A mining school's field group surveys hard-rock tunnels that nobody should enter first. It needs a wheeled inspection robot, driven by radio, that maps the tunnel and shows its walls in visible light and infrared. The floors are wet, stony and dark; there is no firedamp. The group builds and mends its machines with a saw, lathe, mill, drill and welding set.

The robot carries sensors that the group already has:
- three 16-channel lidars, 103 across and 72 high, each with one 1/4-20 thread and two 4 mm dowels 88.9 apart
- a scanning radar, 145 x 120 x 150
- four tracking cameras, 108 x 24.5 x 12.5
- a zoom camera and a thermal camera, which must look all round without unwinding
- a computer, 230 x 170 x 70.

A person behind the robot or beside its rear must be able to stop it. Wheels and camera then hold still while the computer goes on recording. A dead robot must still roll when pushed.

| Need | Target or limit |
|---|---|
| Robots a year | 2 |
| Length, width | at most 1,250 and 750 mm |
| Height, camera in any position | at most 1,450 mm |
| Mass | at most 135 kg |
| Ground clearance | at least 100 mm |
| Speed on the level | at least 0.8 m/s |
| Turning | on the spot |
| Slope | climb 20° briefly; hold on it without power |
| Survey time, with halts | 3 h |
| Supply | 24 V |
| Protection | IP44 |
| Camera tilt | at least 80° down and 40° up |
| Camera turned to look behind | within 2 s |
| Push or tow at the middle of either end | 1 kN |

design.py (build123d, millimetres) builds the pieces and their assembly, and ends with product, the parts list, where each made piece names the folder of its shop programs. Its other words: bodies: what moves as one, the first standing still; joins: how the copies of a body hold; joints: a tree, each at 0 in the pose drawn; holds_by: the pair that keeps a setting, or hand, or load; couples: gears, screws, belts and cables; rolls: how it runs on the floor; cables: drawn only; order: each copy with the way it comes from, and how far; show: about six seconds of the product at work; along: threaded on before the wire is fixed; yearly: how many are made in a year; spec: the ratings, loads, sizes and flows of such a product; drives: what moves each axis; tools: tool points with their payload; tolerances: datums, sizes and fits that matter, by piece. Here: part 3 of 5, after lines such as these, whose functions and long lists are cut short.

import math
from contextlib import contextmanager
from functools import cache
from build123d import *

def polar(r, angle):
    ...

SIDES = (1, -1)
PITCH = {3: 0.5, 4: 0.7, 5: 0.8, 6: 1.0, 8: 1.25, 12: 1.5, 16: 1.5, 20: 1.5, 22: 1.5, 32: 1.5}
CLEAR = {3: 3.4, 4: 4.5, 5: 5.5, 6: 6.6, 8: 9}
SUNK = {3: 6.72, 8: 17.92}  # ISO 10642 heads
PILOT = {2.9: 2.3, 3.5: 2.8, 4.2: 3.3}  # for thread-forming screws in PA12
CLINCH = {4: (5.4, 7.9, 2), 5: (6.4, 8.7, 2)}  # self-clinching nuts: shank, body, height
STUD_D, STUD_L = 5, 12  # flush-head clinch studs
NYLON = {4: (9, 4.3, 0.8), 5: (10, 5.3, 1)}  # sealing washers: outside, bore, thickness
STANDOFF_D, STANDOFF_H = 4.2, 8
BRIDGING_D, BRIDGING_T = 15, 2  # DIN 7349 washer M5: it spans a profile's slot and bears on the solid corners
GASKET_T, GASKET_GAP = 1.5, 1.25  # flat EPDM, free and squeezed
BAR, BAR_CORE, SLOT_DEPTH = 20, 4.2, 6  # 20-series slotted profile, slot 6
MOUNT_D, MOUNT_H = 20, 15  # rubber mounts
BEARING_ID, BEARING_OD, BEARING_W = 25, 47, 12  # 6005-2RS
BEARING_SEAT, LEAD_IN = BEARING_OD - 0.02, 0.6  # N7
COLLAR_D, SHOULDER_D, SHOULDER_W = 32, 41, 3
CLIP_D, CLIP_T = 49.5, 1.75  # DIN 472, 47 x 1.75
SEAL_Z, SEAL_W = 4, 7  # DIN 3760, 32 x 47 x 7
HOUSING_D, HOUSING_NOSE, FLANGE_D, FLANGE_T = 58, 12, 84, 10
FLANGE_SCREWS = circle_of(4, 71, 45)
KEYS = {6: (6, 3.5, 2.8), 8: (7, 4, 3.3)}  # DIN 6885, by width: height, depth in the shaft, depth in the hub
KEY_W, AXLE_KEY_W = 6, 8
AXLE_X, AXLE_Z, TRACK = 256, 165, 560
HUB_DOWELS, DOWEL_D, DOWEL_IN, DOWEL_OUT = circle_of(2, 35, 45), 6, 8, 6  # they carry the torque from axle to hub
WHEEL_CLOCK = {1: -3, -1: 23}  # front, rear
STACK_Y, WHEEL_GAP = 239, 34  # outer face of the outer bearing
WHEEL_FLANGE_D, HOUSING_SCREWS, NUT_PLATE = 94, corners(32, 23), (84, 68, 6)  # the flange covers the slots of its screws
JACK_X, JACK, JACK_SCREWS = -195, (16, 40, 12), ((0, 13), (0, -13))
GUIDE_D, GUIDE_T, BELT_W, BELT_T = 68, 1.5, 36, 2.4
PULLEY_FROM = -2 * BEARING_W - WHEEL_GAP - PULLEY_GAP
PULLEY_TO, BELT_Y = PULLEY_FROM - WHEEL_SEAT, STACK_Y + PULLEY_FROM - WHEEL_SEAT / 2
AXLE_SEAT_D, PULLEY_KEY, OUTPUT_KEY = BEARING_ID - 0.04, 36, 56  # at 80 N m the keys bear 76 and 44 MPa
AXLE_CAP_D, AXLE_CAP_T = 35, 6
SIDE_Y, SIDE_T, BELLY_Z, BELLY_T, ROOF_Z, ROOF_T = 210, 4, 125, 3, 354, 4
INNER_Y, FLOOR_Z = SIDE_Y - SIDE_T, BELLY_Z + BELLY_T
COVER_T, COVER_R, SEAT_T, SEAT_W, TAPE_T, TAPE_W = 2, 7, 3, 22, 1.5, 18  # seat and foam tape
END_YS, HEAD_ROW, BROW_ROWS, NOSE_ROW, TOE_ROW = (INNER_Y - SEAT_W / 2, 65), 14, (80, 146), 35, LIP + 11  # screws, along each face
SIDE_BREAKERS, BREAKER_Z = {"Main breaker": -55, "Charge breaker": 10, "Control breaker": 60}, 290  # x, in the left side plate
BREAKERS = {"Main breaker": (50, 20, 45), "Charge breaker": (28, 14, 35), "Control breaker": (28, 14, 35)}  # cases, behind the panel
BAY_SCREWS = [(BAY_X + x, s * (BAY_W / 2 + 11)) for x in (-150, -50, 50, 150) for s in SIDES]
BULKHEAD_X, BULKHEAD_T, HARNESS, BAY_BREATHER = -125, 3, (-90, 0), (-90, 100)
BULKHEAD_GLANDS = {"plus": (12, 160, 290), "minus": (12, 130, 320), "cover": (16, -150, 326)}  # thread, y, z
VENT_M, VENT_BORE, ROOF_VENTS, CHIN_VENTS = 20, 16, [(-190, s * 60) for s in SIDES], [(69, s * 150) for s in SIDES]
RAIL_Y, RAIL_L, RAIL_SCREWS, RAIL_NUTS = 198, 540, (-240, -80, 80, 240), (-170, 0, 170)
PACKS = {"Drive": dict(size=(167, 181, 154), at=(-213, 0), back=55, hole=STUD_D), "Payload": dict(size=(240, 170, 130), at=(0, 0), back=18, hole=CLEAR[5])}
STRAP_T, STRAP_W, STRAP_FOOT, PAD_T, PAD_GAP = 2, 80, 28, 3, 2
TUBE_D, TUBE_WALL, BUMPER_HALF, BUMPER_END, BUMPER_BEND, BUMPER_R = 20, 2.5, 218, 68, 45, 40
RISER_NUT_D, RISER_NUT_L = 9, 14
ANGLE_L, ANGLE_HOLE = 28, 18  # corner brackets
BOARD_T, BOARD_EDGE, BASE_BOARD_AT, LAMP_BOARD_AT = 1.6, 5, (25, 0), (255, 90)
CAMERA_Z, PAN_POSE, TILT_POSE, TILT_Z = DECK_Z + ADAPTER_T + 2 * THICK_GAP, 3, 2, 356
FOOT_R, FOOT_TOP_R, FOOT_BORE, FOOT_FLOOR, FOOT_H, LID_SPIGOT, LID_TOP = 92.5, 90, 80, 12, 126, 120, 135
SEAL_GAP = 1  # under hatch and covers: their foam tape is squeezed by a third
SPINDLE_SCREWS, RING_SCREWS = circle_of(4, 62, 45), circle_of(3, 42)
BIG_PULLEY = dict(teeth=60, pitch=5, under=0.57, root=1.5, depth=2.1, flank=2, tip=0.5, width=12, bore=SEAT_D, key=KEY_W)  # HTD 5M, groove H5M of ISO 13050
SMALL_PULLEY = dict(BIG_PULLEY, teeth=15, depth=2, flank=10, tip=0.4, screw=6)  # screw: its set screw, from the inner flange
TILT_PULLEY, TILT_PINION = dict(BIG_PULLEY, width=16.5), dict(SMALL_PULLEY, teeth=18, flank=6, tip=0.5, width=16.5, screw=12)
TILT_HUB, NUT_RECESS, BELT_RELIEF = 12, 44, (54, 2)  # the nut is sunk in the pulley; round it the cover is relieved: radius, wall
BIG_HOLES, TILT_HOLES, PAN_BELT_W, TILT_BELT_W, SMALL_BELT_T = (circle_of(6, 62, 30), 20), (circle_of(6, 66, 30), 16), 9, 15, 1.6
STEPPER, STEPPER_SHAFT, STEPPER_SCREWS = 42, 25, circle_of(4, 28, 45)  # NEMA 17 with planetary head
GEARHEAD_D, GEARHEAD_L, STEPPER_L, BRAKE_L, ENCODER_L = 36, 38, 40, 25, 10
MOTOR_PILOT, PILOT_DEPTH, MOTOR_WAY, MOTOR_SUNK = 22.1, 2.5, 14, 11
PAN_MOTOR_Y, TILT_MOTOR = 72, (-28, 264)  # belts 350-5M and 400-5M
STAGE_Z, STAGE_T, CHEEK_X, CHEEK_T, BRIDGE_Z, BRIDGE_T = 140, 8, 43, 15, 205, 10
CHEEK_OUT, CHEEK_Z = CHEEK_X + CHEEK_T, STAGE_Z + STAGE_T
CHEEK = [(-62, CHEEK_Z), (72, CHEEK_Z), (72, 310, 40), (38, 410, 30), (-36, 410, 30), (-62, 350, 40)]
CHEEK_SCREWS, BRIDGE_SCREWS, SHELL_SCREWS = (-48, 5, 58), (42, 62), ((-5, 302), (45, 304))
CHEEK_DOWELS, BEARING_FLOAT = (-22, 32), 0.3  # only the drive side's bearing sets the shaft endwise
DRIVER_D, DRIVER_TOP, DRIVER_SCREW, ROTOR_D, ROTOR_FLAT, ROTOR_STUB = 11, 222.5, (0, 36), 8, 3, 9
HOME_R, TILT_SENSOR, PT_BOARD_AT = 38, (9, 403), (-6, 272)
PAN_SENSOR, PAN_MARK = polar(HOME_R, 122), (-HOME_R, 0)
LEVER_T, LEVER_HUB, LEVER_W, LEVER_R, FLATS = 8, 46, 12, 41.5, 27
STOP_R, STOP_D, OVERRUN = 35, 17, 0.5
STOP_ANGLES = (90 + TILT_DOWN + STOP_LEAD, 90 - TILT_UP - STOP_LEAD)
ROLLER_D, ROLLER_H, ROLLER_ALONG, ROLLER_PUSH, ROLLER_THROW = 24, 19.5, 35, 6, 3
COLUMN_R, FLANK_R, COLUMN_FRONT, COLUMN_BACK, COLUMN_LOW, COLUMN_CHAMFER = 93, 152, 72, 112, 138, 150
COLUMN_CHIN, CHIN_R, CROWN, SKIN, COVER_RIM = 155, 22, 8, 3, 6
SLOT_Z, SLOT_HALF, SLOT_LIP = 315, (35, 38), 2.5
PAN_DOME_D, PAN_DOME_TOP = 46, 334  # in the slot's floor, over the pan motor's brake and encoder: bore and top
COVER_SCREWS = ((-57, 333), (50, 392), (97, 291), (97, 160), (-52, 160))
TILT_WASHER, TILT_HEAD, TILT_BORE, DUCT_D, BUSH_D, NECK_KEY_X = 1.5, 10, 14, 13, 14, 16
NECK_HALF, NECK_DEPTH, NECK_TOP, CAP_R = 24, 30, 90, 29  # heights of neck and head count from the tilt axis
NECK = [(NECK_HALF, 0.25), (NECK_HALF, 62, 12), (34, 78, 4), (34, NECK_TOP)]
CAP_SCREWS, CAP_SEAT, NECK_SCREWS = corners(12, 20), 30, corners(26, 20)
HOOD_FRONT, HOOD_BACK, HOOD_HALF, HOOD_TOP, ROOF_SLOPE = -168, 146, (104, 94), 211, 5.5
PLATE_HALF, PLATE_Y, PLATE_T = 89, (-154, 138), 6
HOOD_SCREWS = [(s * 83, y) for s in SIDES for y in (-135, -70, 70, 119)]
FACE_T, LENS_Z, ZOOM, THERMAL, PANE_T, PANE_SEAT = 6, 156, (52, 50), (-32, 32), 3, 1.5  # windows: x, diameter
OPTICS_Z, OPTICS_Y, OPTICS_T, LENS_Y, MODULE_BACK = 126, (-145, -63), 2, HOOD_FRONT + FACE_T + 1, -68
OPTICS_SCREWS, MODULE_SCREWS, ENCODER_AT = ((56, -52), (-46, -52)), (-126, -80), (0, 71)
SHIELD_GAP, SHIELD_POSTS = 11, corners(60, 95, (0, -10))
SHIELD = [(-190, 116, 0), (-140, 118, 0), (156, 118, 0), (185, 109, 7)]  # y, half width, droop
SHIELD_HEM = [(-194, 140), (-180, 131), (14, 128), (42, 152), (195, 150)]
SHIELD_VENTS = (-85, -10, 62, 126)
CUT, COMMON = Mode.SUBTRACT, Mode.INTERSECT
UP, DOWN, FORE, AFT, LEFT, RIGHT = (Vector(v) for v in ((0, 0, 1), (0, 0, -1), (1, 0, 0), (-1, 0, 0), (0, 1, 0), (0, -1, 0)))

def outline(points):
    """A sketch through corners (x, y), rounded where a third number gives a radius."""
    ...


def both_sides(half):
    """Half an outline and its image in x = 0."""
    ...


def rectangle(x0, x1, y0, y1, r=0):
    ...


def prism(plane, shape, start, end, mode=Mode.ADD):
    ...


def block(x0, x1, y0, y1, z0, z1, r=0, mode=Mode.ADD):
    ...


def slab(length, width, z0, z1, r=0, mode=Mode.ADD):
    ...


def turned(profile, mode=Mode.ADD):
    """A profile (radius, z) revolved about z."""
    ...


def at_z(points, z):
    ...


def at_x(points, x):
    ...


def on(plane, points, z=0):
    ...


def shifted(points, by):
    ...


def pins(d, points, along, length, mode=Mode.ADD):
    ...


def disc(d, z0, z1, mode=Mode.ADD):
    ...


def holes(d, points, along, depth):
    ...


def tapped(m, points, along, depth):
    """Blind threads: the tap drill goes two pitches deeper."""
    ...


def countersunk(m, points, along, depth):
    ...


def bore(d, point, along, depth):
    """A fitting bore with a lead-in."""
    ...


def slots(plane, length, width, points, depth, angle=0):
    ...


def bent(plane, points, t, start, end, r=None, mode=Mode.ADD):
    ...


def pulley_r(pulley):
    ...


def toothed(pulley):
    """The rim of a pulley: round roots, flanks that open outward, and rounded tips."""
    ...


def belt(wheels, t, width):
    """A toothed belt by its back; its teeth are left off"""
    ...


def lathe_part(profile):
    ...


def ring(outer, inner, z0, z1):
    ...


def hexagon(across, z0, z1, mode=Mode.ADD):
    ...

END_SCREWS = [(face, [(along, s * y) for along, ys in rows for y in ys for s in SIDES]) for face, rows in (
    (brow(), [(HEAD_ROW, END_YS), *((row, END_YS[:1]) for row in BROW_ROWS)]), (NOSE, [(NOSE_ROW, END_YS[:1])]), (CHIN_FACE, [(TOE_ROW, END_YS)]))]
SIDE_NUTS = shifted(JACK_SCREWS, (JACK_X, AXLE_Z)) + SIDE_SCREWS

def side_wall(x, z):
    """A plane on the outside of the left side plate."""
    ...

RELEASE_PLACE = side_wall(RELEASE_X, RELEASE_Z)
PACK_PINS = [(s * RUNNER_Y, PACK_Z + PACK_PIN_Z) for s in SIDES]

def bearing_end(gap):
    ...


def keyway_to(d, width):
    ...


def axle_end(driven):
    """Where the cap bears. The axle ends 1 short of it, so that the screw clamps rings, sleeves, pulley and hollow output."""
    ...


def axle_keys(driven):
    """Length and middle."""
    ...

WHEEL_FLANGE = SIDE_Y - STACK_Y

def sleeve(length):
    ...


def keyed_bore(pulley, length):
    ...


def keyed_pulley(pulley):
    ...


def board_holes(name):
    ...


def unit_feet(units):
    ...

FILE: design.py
def make_stop_lever():
    """On the flats of the tilt shaft; its flanks meet the stops, and its tip passes 1.5 from the home switch."""
    with BuildPart() as p:
        disc(LEVER_HUB, 0, LEVER_T)
        block(0, LEVER_R + 1, -LEVER_W / 2, LEVER_W / 2, 0, LEVER_T)
        disc(2 * LEVER_R, 0, LEVER_T, COMMON)
        with BuildSketch():
            Circle(COLLAR_D / 2 + 0.15)
            Rectangle(2 * COLLAR_D, FLATS + 0.3, mode=COMMON)
        extrude(amount=LEVER_T, mode=CUT)
        holes(4, [(0, 0, LEVER_T / 2)], LEFT, LEVER_HUB)
    return p.part


TILT_SLEEVE = CHEEK_OUT - BEARING_W - NECK_HALF


def make_tilt_sleeve():
    return sleeve(TILT_SLEEVE)


def make_tilt_washer():
    return sleeve(TILT_WASHER)


def make_big_pulley():
    with BuildPart() as p:
        keyed_pulley(BIG_PULLEY)
        holes(BIG_HOLES[1], at_z(BIG_HOLES[0], 0), UP, BIG_PULLEY["width"])
        holes(6, [(*PAN_MARK, 0)], UP, BIG_PULLEY["width"])  # for the steel mark that the pan's home switch finds
    return p.part


def make_tilt_pulley():
    width = TILT_PULLEY["width"]
    with BuildPart() as p:
        toothed(TILT_PULLEY)
        disc(NUT_RECESS, TILT_HUB, width, CUT)
        keyed_bore(TILT_PULLEY, TILT_HUB)
        holes(TILT_HOLES[1], at_z(TILT_HOLES[0], 0), UP, width)
    return p.part


def motor_pulley(pulley):
    """Flanged, with a set screw on the shaft's flat."""
    width, flange = pulley["width"], round(2 * pulley_r(pulley) + 4)
    with BuildPart() as p:
        toothed(pulley)
        disc(flange, -1, 0)
        disc(flange, width, width + 1)
        disc(8, -1, width + 1, CUT)
        holes(4, [(0, 0, pulley["screw"])], FORE, flange / 2)
    return p.part


def make_small_pulley():
    return motor_pulley(SMALL_PULLEY)


def make_tilt_pinion():
    return motor_pulley(TILT_PINION)

def small_belt(pinion, width, distance, *rollers):
    return belt([(0, 0, pulley_r(BIG_PULLEY)), (distance, 0, pulley_r(pinion)), *rollers], SMALL_BELT_T, width)


def make_pan_belt():
    return small_belt(SMALL_PULLEY, PAN_BELT_W, PAN_MOTOR_Y)


TILT_WAY = Vector(0, TILT_MOTOR[0], TILT_MOTOR[1] - TILT_Z)
TILT_DRIVE = Plane((CHEEK_OUT, 0, TILT_Z), x_dir=TILT_WAY, z_dir=FORE).location
TILT_RUN = Rot(0, 0, -math.degrees(math.asin((pulley_r(TILT_PULLEY) - pulley_r(TILT_PINION)) / TILT_WAY.length)))
ROLLER = TILT_RUN * Pos(ROLLER_ALONG, pulley_r(TILT_PULLEY) + SMALL_BELT_T + ROLLER_D / 2 - ROLLER_PUSH, 0)
ROLLER_SCREW = (TILT_DRIVE * ROLLER * Pos(-ROLLER_THROW, 0, 0)).position


def make_tilt_belt():
    return small_belt(TILT_PINION, TILT_BELT_W, TILT_WAY.length, (ROLLER.position.X, ROLLER.position.Y, -ROLLER_D / 2 - SMALL_BELT_T))


def make_tension_bush():
    """Turned about its screw, it takes up 0.2 to 2.1 mm of the tilt belt."""
    with BuildPart() as p:
        disc(18, 0, 2)
        disc(15, 2, ROLLER_H - 2)
        hexagon(17, ROLLER_H - 2, ROLLER_H)
        holes(5.3, [(-ROLLER_THROW, 0, 0)], UP, ROLLER_H)
    return p.part


def make_tension_roller():
    return ring(ROLLER_D, 15.1, 2.1, ROLLER_H - 2.1)


def stepper():
    """Planetary head, motor, brake and encoder."""
    back = -GEARHEAD_L - STEPPER_L
    with BuildPart() as p:
        disc(22, 0, 2)
        disc(GEARHEAD_D, -GEARHEAD_L, 0)
        slab(STEPPER, STEPPER, back, -GEARHEAD_L, 5)
        disc(STEPPER - 2, back - BRAKE_L, back)
        disc(GEARHEAD_D, back - BRAKE_L - ENCODER_L, back)
        disc(8.1, -20, 2, CUT)
        holes(3, at_z(STEPPER_SCREWS, 0), DOWN, 8)
    return p.part


def make_pan_stepper():
    return stepper()


def make_tilt_stepper():
    return stepper()


def make_stepper_shaft():
    with BuildPart() as p:
        disc(8, -20, STEPPER_SHAFT)
        block(3.5, 5, -4, 4, 5, STEPPER_SHAFT, mode=CUT)
    return p.part


def make_slip_ring():
    with BuildPart() as p:
        disc(50, 0, 2.5)
        disc(22, 0, 42)
        disc(ROTOR_D + 0.1, 0, 6, CUT)
        disc(14.1, 5.95, 30.05, CUT)
        holes(CLEAR[3], at_z(RING_SCREWS, 0), UP, 2.5)
    return p.part


def make_slip_ring_rotor():
    with BuildPart() as p:
        disc(ROTOR_D, -ROTOR_STUB, 6)
        disc(14, 6, 30)
        block(ROTOR_FLAT, ROTOR_D, -ROTOR_D, ROTOR_D, -ROTOR_STUB, -0.5, mode=CUT)
    return p.part


def make_rotor_driver():
    """A tube through the pan spindle: it turns the slip ring's rotor by its flat, so that the leads inside it don't have to."""
    low, foot, (x, y) = LID_SPIGOT + 1.5, BRIDGE_Z + BRIDGE_T, DRIVER_SCREW
    with BuildPart() as p:
        disc(DRIVER_D, low, DRIVER_TOP)
        block(-DRIVER_D / 2, DRIVER_D / 2, 0, y, DRIVER_TOP - 4, DRIVER_TOP)
        block(-DRIVER_D / 2, DRIVER_D / 2, y - 8, y + 8, foot, DRIVER_TOP)
        bore(ROTOR_D + 0.4, (0, 0, DRIVER_TOP), DOWN, DRIVER_TOP - low)
        prism(Plane.XZ, [(ROTOR_FLAT + 0.2, low + 1), (ROTOR_FLAT + 1.2, low), (ROTOR_FLAT + 1.4, low), (ROTOR_FLAT + 1.4, low + ROTOR_STUB), (ROTOR_FLAT + 0.2, low + ROTOR_STUB)], -3, 3)
        slots(Plane.XY.offset(foot), CLEAR[3] + 2, CLEAR[3], [(x, y)], DRIVER_TOP - foot, 90)
    return p.part


def make_pan_sensor():
    with BuildPart() as p:
        disc(8, 0, 30)
    return p.part


def make_tilt_sensor():
    with BuildPart() as p:
        block(-14, 6, -4, 4, 0, 8, 1)
        holes(CLEAR[3], [(-9, 0, 0)], UP, 8)
    return p.part


def make_stop_ring():
    """Stretched over the head of an M8 screw."""
    return ring(STOP_D, 12.6, 0, 8)


def column_plan(inset):
    """Round in front, drawn in toward the back."""
    r, flank, y = COLUMN_R - inset, FLANK_R - inset, COLUMN_BACK + 6
    x = COLUMN_R - FLANK_R + math.sqrt(flank**2 - y**2)
    with BuildSketch() as sketch:
        with BuildLine():
            ThreePointArc((-r, 0), (0, -r), (r, 0))
            for s in SIDES:
                TangentArc((s * r, 0), (s * x, y), tangent=(0, 1))
            Line((x, y), (-x, y))
        make_face()
    return sketch.sketch


CHEEK_MIDDLE = CHEEK_X + CHEEK_T / 2
FORK_SCREWS, FORK_DOWELS = ([(s * CHEEK_MIDDLE, y) for s in SIDES for y in ys] for ys in (CHEEK_SCREWS, CHEEK_DOWELS))


def make_pan_stage():
    with BuildPart() as p:
        prism(Plane.XY, column_plan(2 * SKIN + 0.5), STAGE_Z, CHEEK_Z)
        block(-COLUMN_R, COLUMN_R, COLUMN_BACK - SKIN - 0.5, 2 * COLUMN_BACK, STAGE_Z, CHEEK_Z, mode=CUT)
        disc(HOUSING_D + 0.3, STAGE_Z, CHEEK_Z, CUT)
        holes(CLEAR[6], at_z(FLANGE_SCREWS, STAGE_Z), UP, STAGE_T)
        holes(CLEAR[5], at_z(FORK_SCREWS, STAGE_Z), UP, STAGE_T)
        holes(DOWEL_D, at_z(FORK_DOWELS, STAGE_Z), UP, STAGE_T)
    return p.part


def seat_depth(side):
    return BEARING_W + BEARING_FLOAT * (side < 0)


def cheek(side, stock):
    """One upright of the fork, with the seat of a tilt bearing in its outer face. Its foot is milled with the seat, and dowelled; stock is what the laser leaves there."""
    out, inward = side * CHEEK_OUT, FORE * -side
    prism(Plane.YZ, [(y, z - stock) for y, z in CHEEK[:2]] + CHEEK[2:], *sorted((side * CHEEK_X, out)))
    for window in (rectangle(-44, 32, 172, 215, 8), rectangle(10, 58, 228, 288, 10)):  # the pan belt lifts off its pulley inside the first
        prism(Plane.YZ, window, -CHEEK_OUT, CHEEK_OUT, CUT)
    holes(SHOULDER_D, [(out, 0, TILT_Z)], inward, CHEEK_T)
    bore(BEARING_SEAT, (out, 0, TILT_Z), inward, seat_depth(side))
    holes(7, [(out, y, BRIDGE_Z + BRIDGE_T / 2) for y in BRIDGE_SCREWS], inward, CHEEK_T)  # the bridge slides 1 either way to tension the pan belt
    holes(CLEAR[4], at_x(SHELL_SCREWS, out), inward, CHEEK_T)
    tapped(5, [(side * CHEEK_MIDDLE, y, CHEEK_Z) for y in CHEEK_SCREWS], UP, 14)
    holes(DOWEL_D, [(side * CHEEK_MIDDLE, y, CHEEK_Z) for y in CHEEK_DOWELS], UP, DOWEL_IN)


TILT_FACE = CHEEK_X + MOTOR_SUNK
TILT_MOUNT = Plane((TILT_FACE, *TILT_MOTOR), x_dir=RIGHT, z_dir=FORE)


def make_drive_cheek(stock=0):
    with BuildPart() as p:
        cheek(1, stock)
        holes(MOTOR_WAY, at_x([TILT_MOTOR], CHEEK_X), FORE, CHEEK_T)
        bore(GEARHEAD_D + 1, (CHEEK_X, *TILT_MOTOR), FORE, MOTOR_SUNK)
        bore(MOTOR_PILOT, (TILT_FACE, *TILT_MOTOR), FORE, PILOT_DEPTH)
        holes(5, [ROLLER_SCREW], AFT, CHEEK_T)
        countersunk(3, at_x(shifted(STEPPER_SCREWS, TILT_MOTOR), CHEEK_OUT), AFT, CHEEK_T)
    return p.part


STOPS = shifted([polar(STOP_R, angle) for angle in STOP_ANGLES], (0, TILT_Z))
PT_BOARD_HOLES = shifted(board_holes("Pan-tilt board"), PT_BOARD_AT)


def make_cable_cheek(stock=0):
    with BuildPart() as p:
        cheek(-1, stock)
        holes(STEPPER + 2, at_x([TILT_MOTOR], -CHEEK_OUT), FORE, CHEEK_T)  # for the tilt motor's brake and encoder
        holes(8, at_x(STOPS, -CHEEK_OUT), FORE, CHEEK_T)
        tapped(3, at_x([*PT_BOARD_HOLES, TILT_SENSOR], -CHEEK_OUT), FORE, 9)
    return p.part


def make_fork_bridge(stock=0):
    """Its ends are milled: they keep the cheeks parallel."""
    z0, z1 = BRIDGE_Z, BRIDGE_Z + BRIDGE_T
    with BuildPart() as p:
        prism(Plane.XY, both_sides([(CHEEK_X + stock, 24), (CHEEK_X + stock, 70), (24, 76, 6), (24, 96, 6)]), z0, z1)
        holes(MOTOR_WAY, [(0, PAN_MOTOR_Y, z1)], DOWN, BRIDGE_T)
        bore(MOTOR_PILOT, (0, PAN_MOTOR_Y, z1), DOWN, PILOT_DEPTH)
        countersunk(3, at_z(shifted(STEPPER_SCREWS, (0, PAN_MOTOR_Y)), z0), UP, BRIDGE_T)
        holes(8, at_z([PAN_SENSOR], z0), UP, BRIDGE_T)
        holes(3, at_z([DRIVER_SCREW], z0), UP, BRIDGE_T)
        for s in SIDES:
            tapped(5, [(s * CHEEK_X, y, z0 + BRIDGE_T / 2) for y in BRIDGE_SCREWS], FORE * -s, 12)
    return p.part


def column_side(inset, drop, chin):
    """Seen along the tilt axis: a round cheek, a long shoulder behind it, and the chin over the foot."""
    front, back, top = COLUMN_FRONT - inset, COLUMN_BACK - inset, TILT_Z + COLUMN_FRONT - inset - drop
    low, reach = COLUMN_LOW - 5, COLUMN_FRONT + CHIN_R
    with BuildSketch() as sketch:
        with BuildLine():
            TangentArc((0, top), (-front, top - front), tangent=(-1, 0))
            TangentArc((0, top), (back, top - back), tangent=(1, 0))
            if chin:
                Line((-front, top - front), (-front, COLUMN_CHIN + CHIN_R))
                TangentArc((-front, COLUMN_CHIN + CHIN_R), (-reach, COLUMN_CHIN - inset), tangent=(0, -1))
                Polyline((-reach, COLUMN_CHIN - inset), (-reach, low), (back, low), (back, top - back))
            else:
                Polyline((-front, top - front), (-front, low), (back, low), (back, top - back))
        make_face()
    return sketch.sketch


@cache
def column_profile(inset, chin=True):
    """The side outline, crowned: it falls toward both covers."""
    stations = ((-COLUMN_R - 1, CROWN), (-SLOT_HALF[0], 0), (SLOT_HALF[0], 0), (COLUMN_R + 1, CROWN))
    with BuildPart() as p:
        loft([Plane.YZ.offset(x) * column_side(inset, drop, chin) for x, drop in stations], ruled=True)
    return p.part


def cover_seat(y):
    """How far out the head of a cover screw bears."""
    flank = math.sqrt(COLUMN_R**2 - y**2) if y < 0 else COLUMN_R - FLANK_R + math.sqrt(FLANK_R**2 - y**2)
    return round(flank - 4.5, 1)


def cover_recess():
    with BuildPart() as p:
        add(column_profile(COVER_RIM, False))
        prism(Plane.XY, column_plan(SKIN + SEAL_GAP), 0, 2 * TILT_Z, CUT)
        slab(4 * COLUMN_R, 4 * COLUMN_R, 0, COLUMN_CHAMFER + 1, mode=CUT)
    return p.part


def column_room():
    with BuildPart() as p:
        add(column_profile(COVER_RIM + 7, False))
        slab(4 * COLUMN_R, 4 * COLUMN_R, 0, COLUMN_CHAMFER + 8, mode=CUT)
        with BuildPart():
            prism(Plane.XY, column_plan(2 * SKIN), COLUMN_LOW - 1, 2 * TILT_Z)
            add(column_profile(SKIN), mode=COMMON)
        slab(2 * CHEEK_X - 0.6, 4 * COLUMN_R, SLOT_Z - SKIN, 2 * TILT_Z, mode=CUT)
        for s in SIDES:
            for y, z in COVER_SCREWS:
                holes(16, [(s * (cover_seat(y) - 10.5), y, z)], FORE * s, 40)
            for y, z in SHELL_SCREWS:
                prism(Plane.YZ, rectangle(y - 5.5, y + 5.5, z - 5.5, SLOT_Z, 2), *sorted((s * 27, s * CHEEK_X)), CUT)
    return p.part


def on_slot_lip(edge):
    """The edges where the slot meets the skin; those inside it run straight through."""
    return abs(edge.center().X) < SLOT_HALF[1] + 1 and edge.center().Z > SLOT_Z - 1 and edge.bounding_box().size.Y < COLUMN_FRONT + COLUMN_BACK - 30


def make_column_shell():
    recess, room, profile = cover_recess(), column_room(), column_profile(0)
    with BuildPart() as p:
        loft([Plane.XY.offset(COLUMN_LOW) * column_plan(4.2), Plane.XY.offset(COLUMN_CHAMFER) * column_plan(0)])
        prism(Plane.XY, column_plan(0), COLUMN_CHAMFER, 2 * TILT_Z)
        add(profile, mode=COMMON)
        crease = [e for e in p.edges() if e.bounding_box().max.Z > TILT_Z - 30 and min(abs(v.X) for v in e.vertices()) > 40 and abs(e.center().Y) > 1]
        fillet(crease, 3.5)
        prism(Plane.XZ, both_sides([(SLOT_HALF[0], SLOT_Z, 8), (SLOT_HALF[1], TILT_Z + COLUMN_FRONT + 2)]), -2 * COLUMN_R, 2 * COLUMN_R, CUT)
        fillet([e for e in p.edges(Select.LAST) if on_slot_lip(e)], SLOT_LIP)
        add(recess, mode=CUT)
        add(room, mode=CUT)
        pins(PAN_DOME_D + 2 * SKIN, [(0, PAN_MOTOR_Y, SLOT_Z - 1)], UP, PAN_DOME_TOP - SLOT_Z + 1)
        holes(PAN_DOME_D, [(0, PAN_MOTOR_Y, SLOT_Z - SKIN - 1)], UP, PAN_DOME_TOP - SLOT_Z + 1)
        holes(BEARING_OD + 0.4, [(-CHEEK_X, 0, TILT_Z)], FORE, 2 * CHEEK_X)  # the lip seals are bonded in, centred by their sleeves
        for s in SIDES:
            seats = [(s * (cover_seat(y) - 2.5), y, z) for y, z in COVER_SCREWS]
            holes(12.6, seats, FORE * s, 30)
            holes(PILOT[3.5], seats, FORE * -s, 8.1)
            holes(PILOT[4.2], at_x(SHELL_SCREWS, s * CHEEK_X), FORE * -s, 13)
    return p.part


def side_cover(side):
    profile = column_profile(COVER_RIM + 0.5, False)
    with BuildPart() as p:
        block(*sorted((side * 40, side * 2 * COLUMN_R)), -COLUMN_R, 2 * COLUMN_R, COLUMN_CHAMFER + 1.5, 2 * TILT_Z)
        prism(Plane.XY, column_plan(SKIN), 0, 2 * TILT_Z, CUT)
        pins(12, [(side * (cover_seat(y) - 2.5), y, z) for y, z in COVER_SCREWS], FORE * side, 20)
        prism(Plane.XY, column_plan(0), 0, 2 * TILT_Z, COMMON)
        add(profile, mode=COMMON)
        holes(8.4, [(side * cover_seat(y), y, z) for y, z in COVER_SCREWS], FORE * side, 20)
        holes(4, at_x(COVER_SCREWS, 0), FORE * side, COLUMN_R)
    return p.part


def make_drive_cover():
    reach, wall = BELT_RELIEF
    with BuildPart() as relief:
        pins(2 * reach, [(0, 0, TILT_Z)], FORE, COLUMN_R)
        prism(Plane.XY, column_plan(wall), 0, 2 * TILT_Z, COMMON)
    with BuildPart() as p:
        add(side_cover(1))
        add(relief.part, mode=CUT)
    return p.part


def make_cable_cover():
    with BuildPart() as p:
        add(mirror(side_cover(1), Plane.YZ, mode=Mode.PRIVATE))
    return p.part


@cache
def make_drive_cover_tape():
    """On the land under a cover's edge, outside its screws"""
    with BuildPart() as inside:
        add(column_profile(COVER_RIM + 6.5, False))
        slab(4 * COLUMN_R, 4 * COLUMN_R, 0, COLUMN_CHAMFER + 7.5, mode=CUT)
    profile = column_profile(COVER_RIM + 0.5, False)
    with BuildPart() as p:
        prism(Plane.XY, column_plan(SKIN + SEAL_GAP - TAPE_T), COLUMN_CHAMFER + 1.5, 2 * TILT_Z)
        prism(Plane.XY, column_plan(SKIN + SEAL_GAP), 0, 2 * TILT_Z, CUT)
        block(40, 2 * COLUMN_R, -COLUMN_R, 2 * COLUMN_R, 0, 2 * TILT_Z, mode=COMMON)
        add(profile, mode=COMMON)
        add(inside.part, mode=CUT)
        holes(12.6, at_x(COVER_SCREWS, 0), FORE, COLUMN_R)
    return p.part


def make_cable_cover_tape():
    with BuildPart() as p:
        add(mirror(make_drive_cover_tape(), Plane.YZ, mode=Mode.PRIVATE))
    return p.part


# ================================================================ neck and head; z from the tilt axis
NECK_KEYWAY = keyway_to(BEARING_ID, KEY_W)


def make_neck():
    with BuildPart() as p:
        prism(Plane.XZ, both_sides(NECK), -NECK_DEPTH, NECK_DEPTH)
        holes(BEARING_ID, [(-NECK_HALF, 0, 0)], FORE, 2 * NECK_HALF)
        slab(2 * NECK_HALF, KEY_W, 0, NECK_KEYWAY, mode=CUT)
        disc(DUCT_D, 0, NECK_TOP, CUT)
        holes(CLEAR[5], at_z(CAP_SCREWS, 0), UP, NECK_TOP)
        holes(10, at_z(CAP_SCREWS, CAP_SEAT), UP, NECK_TOP)
        tapped(5, at_z(NECK_SCREWS, NECK_TOP), DOWN, 12)
    return p.part


def make_neck_cap():
    with BuildPart() as p:
        with BuildSketch(Plane.YZ):
            Circle(CAP_R)
            Circle(BEARING_ID / 2, mode=CUT)
        extrude(amount=NECK_HALF, both=True)
        slab(2 * CAP_R, 2 * CAP_R, -NECK[0][1], CAP_R, mode=CUT)
        tapped(5, at_z(CAP_SCREWS, -NECK[0][1]), DOWN, 12)
    return p.part


PLATE_TOP = NECK_TOP + PLATE_T
ROOF = Plane((0, HOOD_FRONT, HOOD_TOP), x_dir=FORE, z_dir=(0, math.sin(math.radians(ROOF_SLOPE)), math.cos(math.radians(ROOF_SLOPE))))
POST_SEATS = [(x, y - HOOD_FRONT) for x, y in SHIELD_POSTS]


def roof_at(y):
    return HOOD_TOP - (y - HOOD_FRONT) * math.tan(math.radians(ROOF_SLOPE))


def across_head(y, points):
    return Plane.XZ.offset(-y) * outline(both_sides(points))


def hood_section(y, inset, floor=None):
    wide, narrow = HOOD_HALF
    low = [(wide - inset, floor, 4)] if floor else [(wide - 11 - 0.4 * inset, NECK_TOP + inset, 3), (wide - inset, NECK_TOP + 11 + 0.4 * inset, 6 - inset / 2)]
    return across_head(y, [*low, (narrow - inset, roof_at(y) - inset, max(10 - inset, 2))])


HOOD_SEAT, HOOD_MOUTH = PLATE_TOP + GASKET_GAP, rectangle(11.5 - PLATE_HALF, PLATE_HALF - 11.5, PLATE_Y[0] + 6, PLATE_Y[1] - 6, 3)


def make_head_hood():
    floor, seat = HOOD_SEAT + SKIN, HOOD_FRONT + FACE_T
    with BuildPart() as p:
        loft([hood_section(y, 0) for y in (HOOD_FRONT, HOOD_BACK)])
        fillet(p.edges().group_by(Axis.Y)[-1], 2.5)
        loft([hood_section(y, SKIN, floor) for y in (seat + 3, HOOD_BACK - SKIN)], mode=CUT)
        loft([hood_section(y, SKIN + 4, floor + 5) for y in (HOOD_FRONT - 1, seat + 4)], mode=CUT)
        extrude(hood_section(seat, SKIN), amount=FACE_T + 1, dir=RIGHT, mode=CUT)
        pins(10, at_z(HOOD_SCREWS, HOOD_SEAT), UP, 13)
        block(-PLATE_HALF - 0.4, PLATE_HALF + 0.4, PLATE_Y[0] - 0.4, PLATE_Y[1] + 0.4, NECK_TOP - 1, HOOD_SEAT, 6, CUT)
        prism(Plane.XY, HOOD_MOUTH, NECK_TOP, floor + 1, CUT)
        holes(PILOT[3.5], at_z(HOOD_SCREWS, HOOD_SEAT), UP, 11)
        holes(4, on(ROOF, POST_SEATS), -ROOF.z_dir, SKIN + 1)
    return p.part


def make_hood_gasket():
    """Between head plate and hood"""
    with BuildPart() as p:
        block(-PLATE_HALF, PLATE_HALF, *PLATE_Y, 0, GASKET_T, 6)
        prism(Plane.XY, HOOD_MOUTH, 0, GASKET_T, CUT)
        holes(3.8, at_z(HOOD_SCREWS, 0), UP, GASKET_T)
    return p.part


def make_head_face():
    back = HOOD_FRONT + FACE_T
    with BuildPart() as p:
        extrude(hood_section(back, SKIN + 0.3), amount=FACE_T + 1, dir=RIGHT)
        fillet(p.edges().group_by(Axis.Y)[0], 1.5)
        for x, d in (ZOOM, THERMAL):
            holes(d - 2 * PANE_SEAT, [(x, HOOD_FRONT - 1, LENS_Z)], LEFT, FACE_T + 1)
            holes(d + 0.4, [(x, HOOD_FRONT - 1, LENS_Z)], LEFT, PANE_T + 1)
    return p.part


def round_pane(d):
    with BuildPart() as p:
        disc(d, 0, PANE_T)
    return p.part


def make_zoom_window():
    return round_pane(ZOOM[1])


def make_thermal_window():
    return round_pane(THERMAL[1])


def shield_section(y, half, droop, inset):
    top = roof_at(y) + SHIELD_GAP + SKIN - droop - inset
    return across_head(y, [(half + 1 - inset, 110 - inset), (half - 7 - inset, top - 11 + inset / 2, 9 - inset), (half - 27 - inset / 2, top, 20 - inset)])


def make_weather_shield():
    inner = [(SHIELD[0][0] - 1, *SHIELD[0][1:]), *SHIELD[1:-1], (SHIELD[-1][0] - SKIN, *SHIELD[-1][1:])]
    with BuildPart() as p:
        loft([shield_section(*row, 0) for row in SHIELD], ruled=True)
        loft([shield_section(*row, SKIN) for row in inner], ruled=True, mode=CUT)
        prism(Plane.YZ, [*SHIELD_HEM, (SHIELD_HEM[-1][0], 100), (SHIELD_HEM[0][0], 100)], -130, 130, CUT)
        pins(10, on(ROOF, POST_SEATS), ROOF.z_dir, SHIELD_GAP + 1)
        holes(PILOT[3.5], on(ROOF, POST_SEATS), ROOF.z_dir, SHIELD_GAP)
        slots(ROOF, 46, 7, [(s * 101, y - HOOD_FRONT) for s in SIDES for y in SHIELD_VENTS], 20, 90)
    return p.part


def make_head_plate():
    with BuildPart() as p:
        block(-PLATE_HALF, PLATE_HALF, *PLATE_Y, NECK_TOP, PLATE_TOP, 6)
        disc(BUSH_D, NECK_TOP, PLATE_TOP, CUT)
        holes(CLEAR[5], at_z(NECK_SCREWS, NECK_TOP), UP, PLATE_T)
        holes(3.8, at_z(HOOD_SCREWS, NECK_TOP), UP, PLATE_T)
        holes(4, at_z(OPTICS_SCREWS, NECK_TOP), UP, PLATE_T)
        holes(CLEAR[4], at_z(unit_feet([("Video encoder", ENCODER_AT)]), NECK_TOP), UP, PLATE_T)
    return p.part


MODULE_HOLES = [(x, y) for x, _ in (ZOOM, THERMAL) for y in MODULE_SCREWS]


def make_optics_shelf():
    under, (front, back) = OPTICS_Z - OPTICS_T, OPTICS_Y
    with BuildPart() as p:
        bent(Plane.YZ, [(front, PLATE_TOP), (front, under), (back - OPTICS_T, under), (back - OPTICS_T, PLATE_TOP), (back + 19, PLATE_TOP)], OPTICS_T, -60, 74)
        holes(CLEAR[4], at_z(OPTICS_SCREWS, PLATE_TOP), UP, OPTICS_T)
        holes(CLEAR[3], at_z(MODULE_HOLES, under), UP, OPTICS_T)
    return p.part


def camera_module(width, lens_d, lens_l):
    """A camera block on the shelf: x = 0 is its optical axis."""
    with BuildPart() as p:
        prism(Plane.XZ, rectangle(-width / 2, width / 2, OPTICS_Z, LENS_Z + 26, 3), -MODULE_BACK, -LENS_Y - lens_l)
        pins(lens_d, [(0, LENS_Y, LENS_Z)], LEFT, lens_l)
        holes(lens_d - 8, [(0, LENS_Y, LENS_Z)], LEFT, 1)
        holes(3, [(0, y, OPTICS_Z) for y in MODULE_SCREWS], UP, 6)
    return p.part


def make_zoom_camera():
    return camera_module(48, 46, 10)


def make_thermal_camera():
    return camera_module(46, 33, 28)


# ================================================================ standard parts
def socket_screw(d, length, head, key, depth):
    with BuildPart() as p:
        turned([(0, -length), (0.42 * d, -length), (d / 2, 0.1 * d - length), (d / 2, 0), *head, (0, head[-1][1])])
        hexagon(key, head[-1][1] - depth, head[-1][1], CUT)
    return p.part


def cap_screw(m, length):
    d, key = {3: (5.5, 2.5), 4: (7, 3), 5: (8.5, 4), 6: (10, 5), 8: (13, 6), 6.35: (9.5, 4.8)}[m]
    return socket_screw(m, length, [(d / 2, 0), (d / 2, 0.9 * m), (d / 2 - 0.1 * m, m)], key, m / 2)


def button_screw(m, length):
    d, key = {3: (5.7, 2), 4: (7.6, 2.5), 5: (9.5, 3), 6: (10.5, 4), 8: (14, 5)}[m]
    return socket_screw(m, length, [(d / 2, 0), (d / 2, 0.08 * m), (0.43 * d, 0.27 * m), (0.23 * d, 0.55 * m)], key, 0.35 * m)


def sunk_screw(m, length):
    with BuildPart() as p:
        turned([(0, -length), (m / 2, -length), (m / 2, (m - SUNK[m]) / 2), (SUNK[m] / 2, 0), (0, 0)])
        hexagon(0.62 * m, -0.4 * m, 0, CUT)
    return p.part


def tapping_screw(d, length):
    with BuildPart() as p:
        turned([(0, -length), (0.1 * d, -length), (d / 2, 0.8 * d - length), (d / 2, 0), (0.95 * d, 0), (0.95 * d, 0.48 * d), (0.62 * d, 0.83 * d), (0, 0.83 * d)])
        slab(d, 0.2 * d, 0.4 * d, d, mode=CUT)
        slab(0.2 * d, d, 0.4 * d, d, mode=CUT)
    return p.part


def hex_part(m, across, height):
    with BuildPart() as p:
        hexagon(across, 0, height)
        disc(m, 0, height, CUT)
    return p.part


THIN_NUT = {8: (13, 4), 12: (18, 6), 16: (24, 8), 20: (30, 10), 22: (27, 4)}


def thin_nut(m):
    return hex_part(m, *THIN_NUT[m])


def clinch_nut(m):
    shank, body, height = CLINCH[m]
    return lathe_part([(m / 2, -0.9), (shank / 2, -0.9), (shank / 2, 0), (body / 2, 0), (body / 2, height), (m / 2, height)])


def make_clinch_stud():
    return lathe_part([(0, 0), (STUD_D / 2, 0), (STUD_D / 2, STUD_L - 0.6), (STUD_D / 2 - 0.6, STUD_L), (0, STUD_L)])


def make_lock_nut():
    with BuildPart() as p:
        hexagon(8, 0, 4.7)
        disc(7.5, 4.7, 6.2)
        disc(5, 0, 6.2, CUT)
    return p.part


def nylon_washer(m):
    outer, inner, t = NYLON[m]
    return ring(outer, inner, 0, t)


def parallel_key(width, length):
    """DIN 6885 A: along z, standing on x = 0."""
    with BuildPart() as p:
        with BuildSketch(Plane.YZ):
            SlotOverall(length, width, rotation=90)
        extrude(amount=KEYS[width][0])
    return p.part


def set_screw(m, length):
    return lathe_part([(0, -length), (0.39 * m, -length), (m / 2, 0.5 - length), (m / 2, 0), (0, 0)])


def dowel(d, length):
    return lathe_part([(0, 0), (0.4 * d, 0), (d / 2, 0.1 * d), (d / 2, length - 0.1 * d), (0.4 * d, length), (0, length)])


def gland(m):
    across, height = {12: (15, 22), 16: (19, 25)}[m]
    with BuildPart() as p:
        hexagon(across, 0, 3.5)
        turned([(0, -8), (m / 2, -8), (m / 2, 5.5), (0.55 * across, 5.5), (0.55 * across, height - 5), (0.4 * across, height), (0, height)])
        disc(m / 2 + 1, -8, height, CUT)
    return p.part


def panel_part(m, depth, front):
    """A threaded barrel through a panel at z = 0, with this profile in front."""
    return lathe_part([(0, -depth), (m / 2 - 1, -depth), (m / 2 - 1, -12), (m / 2, -12), (m / 2, 0), *front, (0, front[-1][1])])


def make_stop_switch():
    return panel_part(22, 40, [(15, 0), (15, 8), (9, 10), (9, 16)])


def make_stop_mushroom():
    return lathe_part([(0, 16), (19, 16), (20, 25, 3), (10, 29, 20), (0, 29)])


def turn_switch(grip):
    with BuildPart() as p:
        add(panel_part(22, 36, [(14.5, 0), (14.5, 5), (11, 8)]))
        slab(22, grip, 8, 24, 0.4 * grip)
    return p.part


def make_key_switch():
    return turn_switch(2.5)


def make_main_switch():
    return turn_switch(7)


def make_power_button():
    return panel_part(22, 30, [(12.5, 0), (12.5, 1.5), (9, 2.5), (9, 4)])


def make_charging_socket():
    return panel_part(22, 26, [(15, 0), (15, 3), (12, 3), (12, 14)])


def breaker_studs(name):
    """Line and load, on the back of the case."""
    length, _, depth = BREAKERS[name]
    return [(s * 0.3 * length, 0, -depth) for s in (-1, 1)]


def breaker(name):
    """Its case lies behind the panel, at z = 0; the bush takes a nut in front, and a sealed toggle or button stands out of it."""
    length, width, depth = BREAKERS[name]
    with BuildPart() as p:
        slab(length, width, -depth, 0, 2)
        turned([(0, 0), (6, 0), (6, 11), (4, 12), (3, 22, 2), (0, 22)])
        pins(5, breaker_studs(name), DOWN, 10)
    return p.part


SOCKET_BACK, PLUG_TAIL = 20, (32, 0, 26)


def make_panel_socket():
    """M12 connector, on an M16 bush."""
    return panel_part(16, SOCKET_BACK, [(10, 0), (10, 4), (6, 4), (6, 14)])


def make_elbow_plug():
    with BuildPart() as p:
        turned([(6, 5), (7.5, 5), (7.5, 17), (7, 17), (7, 34, 3), (0, 34), (0, 15), (6, 15)])
        pins(12, [PLUG_TAIL], AFT, PLUG_TAIL[0])
    return p.part


def make_status_lamp():
    return panel_part(8, 16, [(5, 0), (5, 1.5), (2.5, 3)])


def make_breather():
    return panel_part(12, 13, [(14, 0), (14, 3), (10, 5)])


def make_battery_vent():
    """An open tube under a hood that sheds splashes; the air turns twice, through four windows and the gap inside the skirt."""
    with BuildPart() as p:
        turned([(0, -15), (VENT_M / 2, -15), (VENT_M / 2, 0), (14, 0), (14, 2), (VENT_M / 2, 2), (VENT_M / 2, 14), (14.5, 14), (14.5, 5), (16, 5), (16, 16, 3), (0, 16)])
        disc(VENT_BORE, -15, 14, CUT)
        with BuildSketch(Plane.XY.offset(7)):
            with PolarLocations(0, 2, angular_range=180):
                Rectangle(VENT_M + 1, 8)
        extrude(amount=7, mode=CUT)
    return p.part


def make_stub_antenna():
    return panel_part(8, 13, [(7, 0), (6.5, 26), (4, 29)])


def make_tube_plug():
    r = TUBE_D / 2 - TUBE_WALL
    ribs = [point for z in (-10, -7, -4) for point in ((r - 0.6, z), (r + 0.3, z + 2), (r - 0.6, z + 2))]
    return lathe_part([(0, -10), *ribs, (r - 0.6, 0), (TUBE_D / 2, 0), (TUBE_D / 2, 4, 2), (0, 4)])


def make_cable_grommet():
    return lathe_part([(4.5, -5.5), (BUSH_D / 2 - 0.3, -5.5), (BUSH_D / 2 + 0.3, -3.5), (BUSH_D / 2 + 0.3, 0), (9.5, 0), (9.5, 2), (4.5, 2, 1)])


def make_cable_tie():
    with BuildPart() as p:
        disc(TUBE_D + 2, -3.5, 3.5)
        block(TUBE_D / 2, TUBE_D / 2 + 6, -3.5, 3.5, -4.5, 4.5)
        disc(TUBE_D, -5, 5, CUT)
    return p.part


def make_riser_nut():
    """Its small head lies flush in the hole's chamfer; the bulge behind the wall is left off"""
    r = RISER_NUT_D / 2
    return lathe_part([(3.2, 0), (r + LEAD_IN, 0), (r, LEAD_IN), (r, RISER_NUT_L), (3, RISER_NUT_L), (3, 5), (3.2, 5)])


def make_slot_nut():
    """Along x; z = 0 is the face of the bar. A sprung ball on the slot's floor keeps it where it is set."""
    with BuildPart() as p:
        prism(Plane.YZ, both_sides([(2.9, -0.6), (2.9, -1.8), (5.2, -1.8), (5.2, -3.3), (3.3, -5.2)]), -5, 7)
        pins(2.5, [(5, 0, -5.2)], DOWN, SLOT_DEPTH - 5.2)
        disc(5, -6, 0, CUT)
    return p.part


def make_corner_bracket():
    with BuildPart() as p:
        prism(Plane.XZ, [(0, 0), (ANGLE_L, 0), (ANGLE_L, 3), (3, ANGLE_L), (0, ANGLE_L)], -9.5, 9.5)
        block(3, ANGLE_L, -7, 7, 3, ANGLE_L, mode=CUT)
        holes(CLEAR[5], [(ANGLE_HOLE, 0, 0)], UP, 3)
        holes(CLEAR[5], [(0, 0, ANGLE_HOLE)], FORE, 3)
    return p.part


def make_rubber_mount():
    with BuildPart() as p:
        disc(MOUNT_D, 0, MOUNT_H)
        holes(5, [(0, 0, 0)], UP, 7)
        holes(5, [(0, 0, MOUNT_H)], DOWN, 7)
    return p.part


def make_board_spacer():
    with BuildPart() as p:
        hexagon(5.5, 0, STANDOFF_H)
        disc(3, -6, 0)
        disc(3, 1.5, STANDOFF_H, CUT)
    return p.part


def make_circlip():
    with BuildPart() as p:
        disc(CLIP_D, 0, CLIP_T)
        disc(SHOULDER_D, 0, CLIP_T, CUT)
        block(0, CLIP_D, -5, 5, 0, CLIP_T, mode=CUT)
    return p.part


def make_shaft_seal():
    return lathe_part([(COLLAR_D / 2, 1), (COLLAR_D / 2 + 1.5, 1), (COLLAR_D / 2 + 2.5, 5), (21.5, 5), (21.5, 0), (BEARING_OD / 2, 0), (BEARING_OD / 2, SEAL_W), (COLLAR_D / 2 + 1, SEAL_W), (COLLAR_D / 2, 3)])


def make_bearing_inner_ring():
    return ring(COLLAR_D, BEARING_ID, 0, BEARING_W)


def make_bearing_outer_ring():
    """With its balls and seals."""
    r, lip = COLLAR_D / 2 + 0.05, 20.4
    return lathe_part([(r, 0.3), (lip, 0.3), (lip, 0), (BEARING_OD / 2, 0), (BEARING_OD / 2, BEARING_W), (lip, BEARING_W), (lip, BEARING_W - 0.3), (r, BEARING_W - 0.3)])

# ================================================================ the order of assembly
# Threads in metal get medium threadlocker, which also seals those that pass an outer wall; it isn't drawn or listed as a join
# Clinch nuts and studs are pressed into the loose sheets, before these are welded and coated.
PLACES, BODIES, JOINS, BOUGHT = {}, {"frame": []}, [], {}
_steps, _state, _beyond = [[]], [(Location(), "frame")], []


@contextmanager
def within(place=Location(), body=None):
    """What follows is placed from here, and moves with this body."""
    _state.append((_state[-1][0] * located(place), body or _state[-1][1]))
    yield
    _state.pop()


@contextmanager
def reached(*moves):
    """What follows lies inside something: these further moves, in the robot's axes, lead out of it."""
    _beyond.extend(moves)
    yield
    _beyond.clear()


def located(place):
    return place if isinstance(place, Location) else place.location if isinstance(place, Plane) else Pos(*place)


def way_in(come, travel):
    turn = Rot(*_state[-1][0].orientation)
    world = lambda v: [round(c, 5) for c in (turn * Pos(v)).position]
    if isinstance(come, str):
        return {"in_place": come}
    if _beyond:
        return {"path": [world(come * travel), *(list(v) for v in _beyond)]}
    return {"path": [world(v) for v in come]} if isinstance(come, list) else {"from": world(come), "travel": travel}


def copy_of(piece, place, body=None):
    PLACES.setdefault(piece, []).append(_state[-1][0] * located(place))
    name = f"{piece}-{len(PLACES[piece])}"
    BODIES.setdefault(body or _state[-1][1], []).append(name)
    return name


def step(copies, come, travel):
    _steps[-1].append({"put": copies, **(way_in(come, travel) if _steps[-1] else {})})


def put(piece, place=Location(), come=UP, travel=60, body=None, **joins):
    """One copy, or a list of them, from that side; press=, weld= or glue= names what it is joined to."""
    copies = [copy_of(piece, p, body) for p in (place if isinstance(place, list) else [place])]
    step(copies, come, travel)
    for kind, others in joins.items():
        JOINS.extend([copy, other, kind] for copy in copies for other in ([others] if isinstance(others, str) else others))
    return copies if isinstance(place, list) else copies[0]


def put_unit(parts, place=Location(), come=UP, travel=60):
    """The parts of one bought unit, each with its body."""
    copies = [copy_of(piece, place, body) for piece, body in parts.items()]
    step(copies, come, travel)
    return copies


@contextmanager
def aside(name, come=UP, travel=60):
    """A group that is built on the bench and then put in as one."""
    _steps.append([])
    yield
    steps = _steps.pop()
    _steps[-1].append({"group": name, "steps": steps})
    step(["@" + name], come, travel)


def standard(piece, order_as, finish="stainless steel", **more):
    BOUGHT[piece] = {"bought": order_as, "finish": finish, **more}
    return piece


def thread(d, start, end, male=False, pitch=None):
    return {"male": male, "d": d, "pitch": pitch or PITCH.get(d, 25.4 / 20), "from": list(start), "to": list(end)}


SCREWS = {"Cap": "ISO4762 M", "Button": "ISO7380 M", "Sunk": "ISO10642 M", "Tapping": "TAPPING "}


def screws(kind, d, length, points, along, travel=0):
    """Screws whose heads bear at these points."""
    norm = SCREWS[kind]
    piece = standard(f"{kind} screw {norm.partition(' ')[2]}{d}x{length}", f"{norm}{d}x{length}")
    return put(piece, [Plane(p, z_dir=-along) for p in points], -along, travel or length + 3)


def clinch(m, sheet, points, out):
    return put(standard(f"Clinch nut M{m}", f"CLINCH M{m}"), [Plane(p, z_dir=out) for p in points], out, 8, press=sheet)


def nut(m, z, out=DOWN, travel=25):
    size = f"M{m}" + "x1.5" * (m > 8)
    ring_nut = {"threads": [thread(m, (0, 0, 0), (0, 0, THIN_NUT[m][1]))], "material": "brass", "grams": 7}
    piece = standard(f"Thin nut M{m}", f"panel lock nut {size}" if m == 22 else f"ISO4035 {size}", **(ring_nut if m == 22 else {}))
    return put(piece, Plane((0, 0, z), z_dir=out), out, travel)


def key(shaft_d, middle, shaft, length, width=KEY_W):
    height, depth, _ = KEYS[width]
    piece = standard(f"Key {width}x{length}", f"parallel key DIN 6885 A {width} x {height} x {length}", "steel", material="steel C45")
    return put(piece, (shaft_d / 2 - depth, 0, middle), FORE, 8, press=shaft)


def put_dowels(points, way, into, come=None):
    length = DOWEL_IN + DOWEL_OUT
    return put(standard(f"Dowel {DOWEL_D}x{length}", f"ISO2338 {DOWEL_D}x{length}"), [Plane(p, z_dir=way) for p in points], come or way, 20, press=into)


def put_studs(points, way, sheet):
    put(standard("Clinch stud", f"STUD M{STUD_D}x{STUD_L}", "#2a2a2c paint"), [Plane(p, z_dir=way) for p in points], -way, 15, press=sheet)


def put_lock_nuts(points, way):
    put(standard("Lock nut", f"ISO7040 M{STUD_D}"), [Plane(p, z_dir=way) for p in points], way, 12)


def sealed_screws(kind, d, length, points, along):
    """Screws with a nylon washer under the head; the washers lie on these points."""
    m = int(d)
    put(standard(f"Nylon washer M{m}", f"NYLON M{m}", "white plastic"), [Plane(p, z_dir=-along) for p in points], -along, 10)
    screws(kind, d, length, [Vector(p) - along * NYLON[m][2] for p in points], along)


def put_washers(points, out, **joins):
    return put(standard("Washer M5", "ISO7089 M5"), [Plane(p, z_dir=out) for p in points], out, 10, **joins)


def bridged_screws(length, points, along):
    """Screws through a slotted bar, each on a thick washer that lies on one of these points."""
    put("Bridging washer", [Plane(p, z_dir=-along) for p in points], -along, 10)
    screws("Button", 5, length, [Vector(p) - along * BRIDGING_T for p in points], along)


def put_gland(m, place, come=UP):
    with within(place):
        return put(standard(f"Gland M{m}", f"GLAND M{m}", "black plastic"), come=come, travel=12)


def through_panel(parts, plane, m, t):
    with within(plane):
        put_unit(dict.fromkeys(parts), travel=45)
        nut(m, -t, travel=40 if m == 22 else 22)


def put_breaker(name, plane, t, come=DOWN):
    with within(plane):
        put(name, (0, 0, -t), come, 30)
        nut(12, 0, UP)


def put_hex_spacers(length, points, come=UP):
    piece = standard(f"Hex spacer M5x{length}", f"hexagon spacer M5 x {length}, tapped both ends", material="aluminium 6061-T6",
                     threads=[thread(5, (0, 0, 0), (0, 0, length))])
    return put(piece, points, come, 30)


def put_units(units, z, t):
    for name, at in units:
        put(name, (*at, z + t))
    screws("Button", 4, 8 + t // 2 * 2, at_z(unit_feet(units), z), UP)


def put_board(name, at, z, plate):
    points = shifted(board_holes(name), at)
    put(standard("Standoff", f"STANDOFF M3x{STANDOFF_H}"), at_z(points, z), DOWN, 12, press=plate)
    put(name, (*at, z + STANDOFF_H))
    screws("Button", 3, 8, at_z(points, z + STANDOFF_H + BOARD_T), DOWN)


def put_bearing(z, seat, fixed, turning):
    _, outer = put_unit({"Bearing inner ring": turning, "Bearing outer ring": fixed}, (0, 0, z), travel=70)
    JOINS.append([outer, seat, "press"])


def put_stack(case, gap, spacer, fixed, turning):
    """Two bearings and their sleeve in a housing, behind a circlip and a lip seal."""
    housing_copy = put(case, body=fixed)
    put_bearing(bearing_end(gap), housing_copy, fixed, turning)
    put(spacer, (0, 0, -BEARING_W - gap), travel=70, body=turning)
    put_bearing(-BEARING_W, housing_copy, fixed, turning)
    put("Circlip", travel=20, body=fixed)
    put("Shaft seal", (0, 0, SEAL_Z), travel=20, body=fixed, press=housing_copy)


def put_battery(pack):
    """On its tray, which lies here."""
    battery = put(f"{pack} battery", (0, 0, STRAP_T))
    with aside(f"{pack} strap", travel=220):
        strap = put(f"{pack} battery strap", (0, 0, STRAP_T))
        put("Battery pad", (0, 0, STRAP_T + PACKS[pack]["size"][2] + PAD_GAP - PAD_T), DOWN, 200, glue=strap)
    return battery


CORNERS = {f"{end} {side}": (e, s) for side, s in (("right", -1), ("left", 1)) for end, e in (("front", 1), ("rear", -1))}
DRIVE = {}  # the copies that joints, belts and motors are named by


def axle_place(end, side):
    return Plane((end * AXLE_X, side * STACK_Y, AXLE_Z), x_dir=FORE, z_dir=LEFT * side)


def facing(side):
    return Rot(0, 0, 0 if side > 0 else 180)


def end_screws(depth):
    """Each screw of an end cover: its place at this depth, the way out, and whether it goes into the seat or the sill."""
    return [(*on(face, [at], depth), face.z_dir, "sill" if at[0] == HEAD_ROW else "seat") for face, points in END_SCREWS for at in points]


def end_nuts(end, sheet):
    for p, out, into in end_screws(-BELLY_T - SEAT_T):
        if into == sheet:
            clinch(4, DRIVE[sheet, end], [p], -out)


def build_chassis():
    """Seams under the rails and the covers are welded from within, and what comes through is dressed flush."""
    belly = put("Belly pan")
    with aside("bulkhead"):
        bulkhead = put("Bulkhead", weld=belly)
        put_dowels(at_x(PACK_PINS, BULKHEAD_X + BULKHEAD_T), AFT, bulkhead)
    sides = []
    for s in SIDES:
        with aside(f"side plate {s}", LEFT * s):
            sides.append(put("Breaker side plate" if s > 0 else "Side plate", (0, (s - 1) * (INNER_Y + SIDE_T / 2), 0), weld=[belly, bulkhead]))
            clinch(5, sides[-1], [(x, s * INNER_Y, z) for x, z in SIDE_NUTS], RIGHT * s)
    for end in SIDES:
        with within(facing(end)):
            with aside(f"cover seat {end}", travel=260):
                DRIVE["seat", end] = put("Cover seat", weld=[belly, *sides])
                end_nuts(end, "seat")
            with aside(f"cover sill {end}"):
                DRIVE["sill", end] = put("Cover sill", weld=[DRIVE["seat", end], *sides])
                end_nuts(end, "sill")
    with aside("roof"):
        roof = put("Chassis roof", weld=[bulkhead, *sides, *(DRIVE["sill", end] for end in SIDES)])
        clinch(5, roof, [(x, s * RAIL_Y, ROOF_Z - ROOF_T) for x in RAIL_SCREWS for s in SIDES], DOWN)
        clinch(4, roof, at_z(BAY_SCREWS, ROOF_Z - ROOF_T), DOWN)


def gland_place(name):
    return Plane((BULKHEAD_X, *BULKHEAD_GLANDS[name][1:]), x_dir=LEFT, z_dir=AFT)


def dress_chassis():
    """What goes into its walls once it is coated."""
    for name, (m, y, _) in BULKHEAD_GLANDS.items():
        with within(gland_place(name)):
            with reached(DOWN * 60, AFT * 320):
                put_gland(m, Location())
            with reached(RIGHT * y, UP * 100):
                nut(m, -BULKHEAD_T, travel=40)
    for at in ROOF_VENTS:
        through_panel(["Battery vent"], Pos(*at, ROOF_Z), VENT_M, ROOF_T)
    for piece, x in SIDE_BREAKERS.items():
        put_breaker(piece, side_wall(x, BREAKER_Z), SIDE_T, [DOWN * 120, RIGHT * 120])
    with within(RELEASE_PLACE):
        DRIVE["release"] = put_unit({"Release bush": None, "Release handle": "release handle"}, travel=45)
        nut(22, -SIDE_T, travel=40)


def open_end(end):
    return reached(UP * 80, FORE * end * 260)


def turning_with(corner):
    end, side = CORNERS[corner]
    return within(axle_place(end, side).location * Rot(0, 0, WHEEL_CLOCK[end]), corner)


def put_axle_cap(driven):
    z = axle_end(driven) - AXLE_CAP_T
    put("Axle cap", (0, 0, z), DOWN, 20)
    screws("Sunk", 8, 25, [(0, 0, z)], UP)


def build_side_drive(name, side):
    corners_here = [(corner, end) for corner, (end, s) in CORNERS.items() if s == side]
    for corner, end in corners_here:
        with within(axle_place(end, side)):
            with aside(corner + " axle", travel=220):
                put_stack("Bearing housing", WHEEL_GAP, "Axle sleeve", "frame", corner)
                DRIVE[corner, "axle"] = put("Drive axle" if end > 0 else "Rear axle", Rot(0, 0, WHEEL_CLOCK[end]), travel=220, body=corner)
            with open_end(end):
                put("Nut plate", (0, 0, WHEEL_FLANGE - SIDE_T), DOWN, 155)
            screws("Cap", 6, 20, at_z(HOUSING_SCREWS, WHEEL_FLANGE + FLANGE_T), DOWN)
        with turning_with(corner), open_end(end):
            put("Pulley sleeve", (0, 0, PULLEY_FROM), DOWN, 130)
            put("Belt guide", (0, 0, PULLEY_FROM - GUIDE_T), DOWN, 125)
            key(AXLE_SEAT_D, axle_keys(False)[0][1], DRIVE[corner, "axle"], PULLEY_KEY, AXLE_KEY_W)
            DRIVE[corner, "pulley"] = put("Wheel pulley", (0, 0, PULLEY_TO + GUIDE_T), DOWN, 125)
    DRIVE[name, "belt"] = put("Wheel belt", Plane((0, side * BELT_Y, AXLE_Z), x_dir=FORE, z_dir=RIGHT), "wound")
    for corner, end in corners_here:
        with turning_with(corner), open_end(end):
            put("Belt guide", (0, 0, PULLEY_TO), DOWN, 85)
            if end > 0:
                key(AXLE_SEAT_D, axle_keys(True)[1][1], DRIVE[corner, "axle"], OUTPUT_KEY, AXLE_KEY_W)
            else:
                put_axle_cap(False)
    with within(Plane((JACK_X, side * SIDE_Y, AXLE_Z), x_dir=FORE, z_dir=LEFT * side)):
        put("Belt jack")
        screws("Cap", 5, 20, at_z(JACK_SCREWS, JACK[2]), DOWN)
        tip = WHEEL_FLANGE_D / 2 - AXLE_X - JACK_X
        put(standard("Set screw M6x25", "ISO4026 M6x25"), Plane((tip + 25, 0, JACK[2] / 2), z_dir=FORE), FORE, 28)
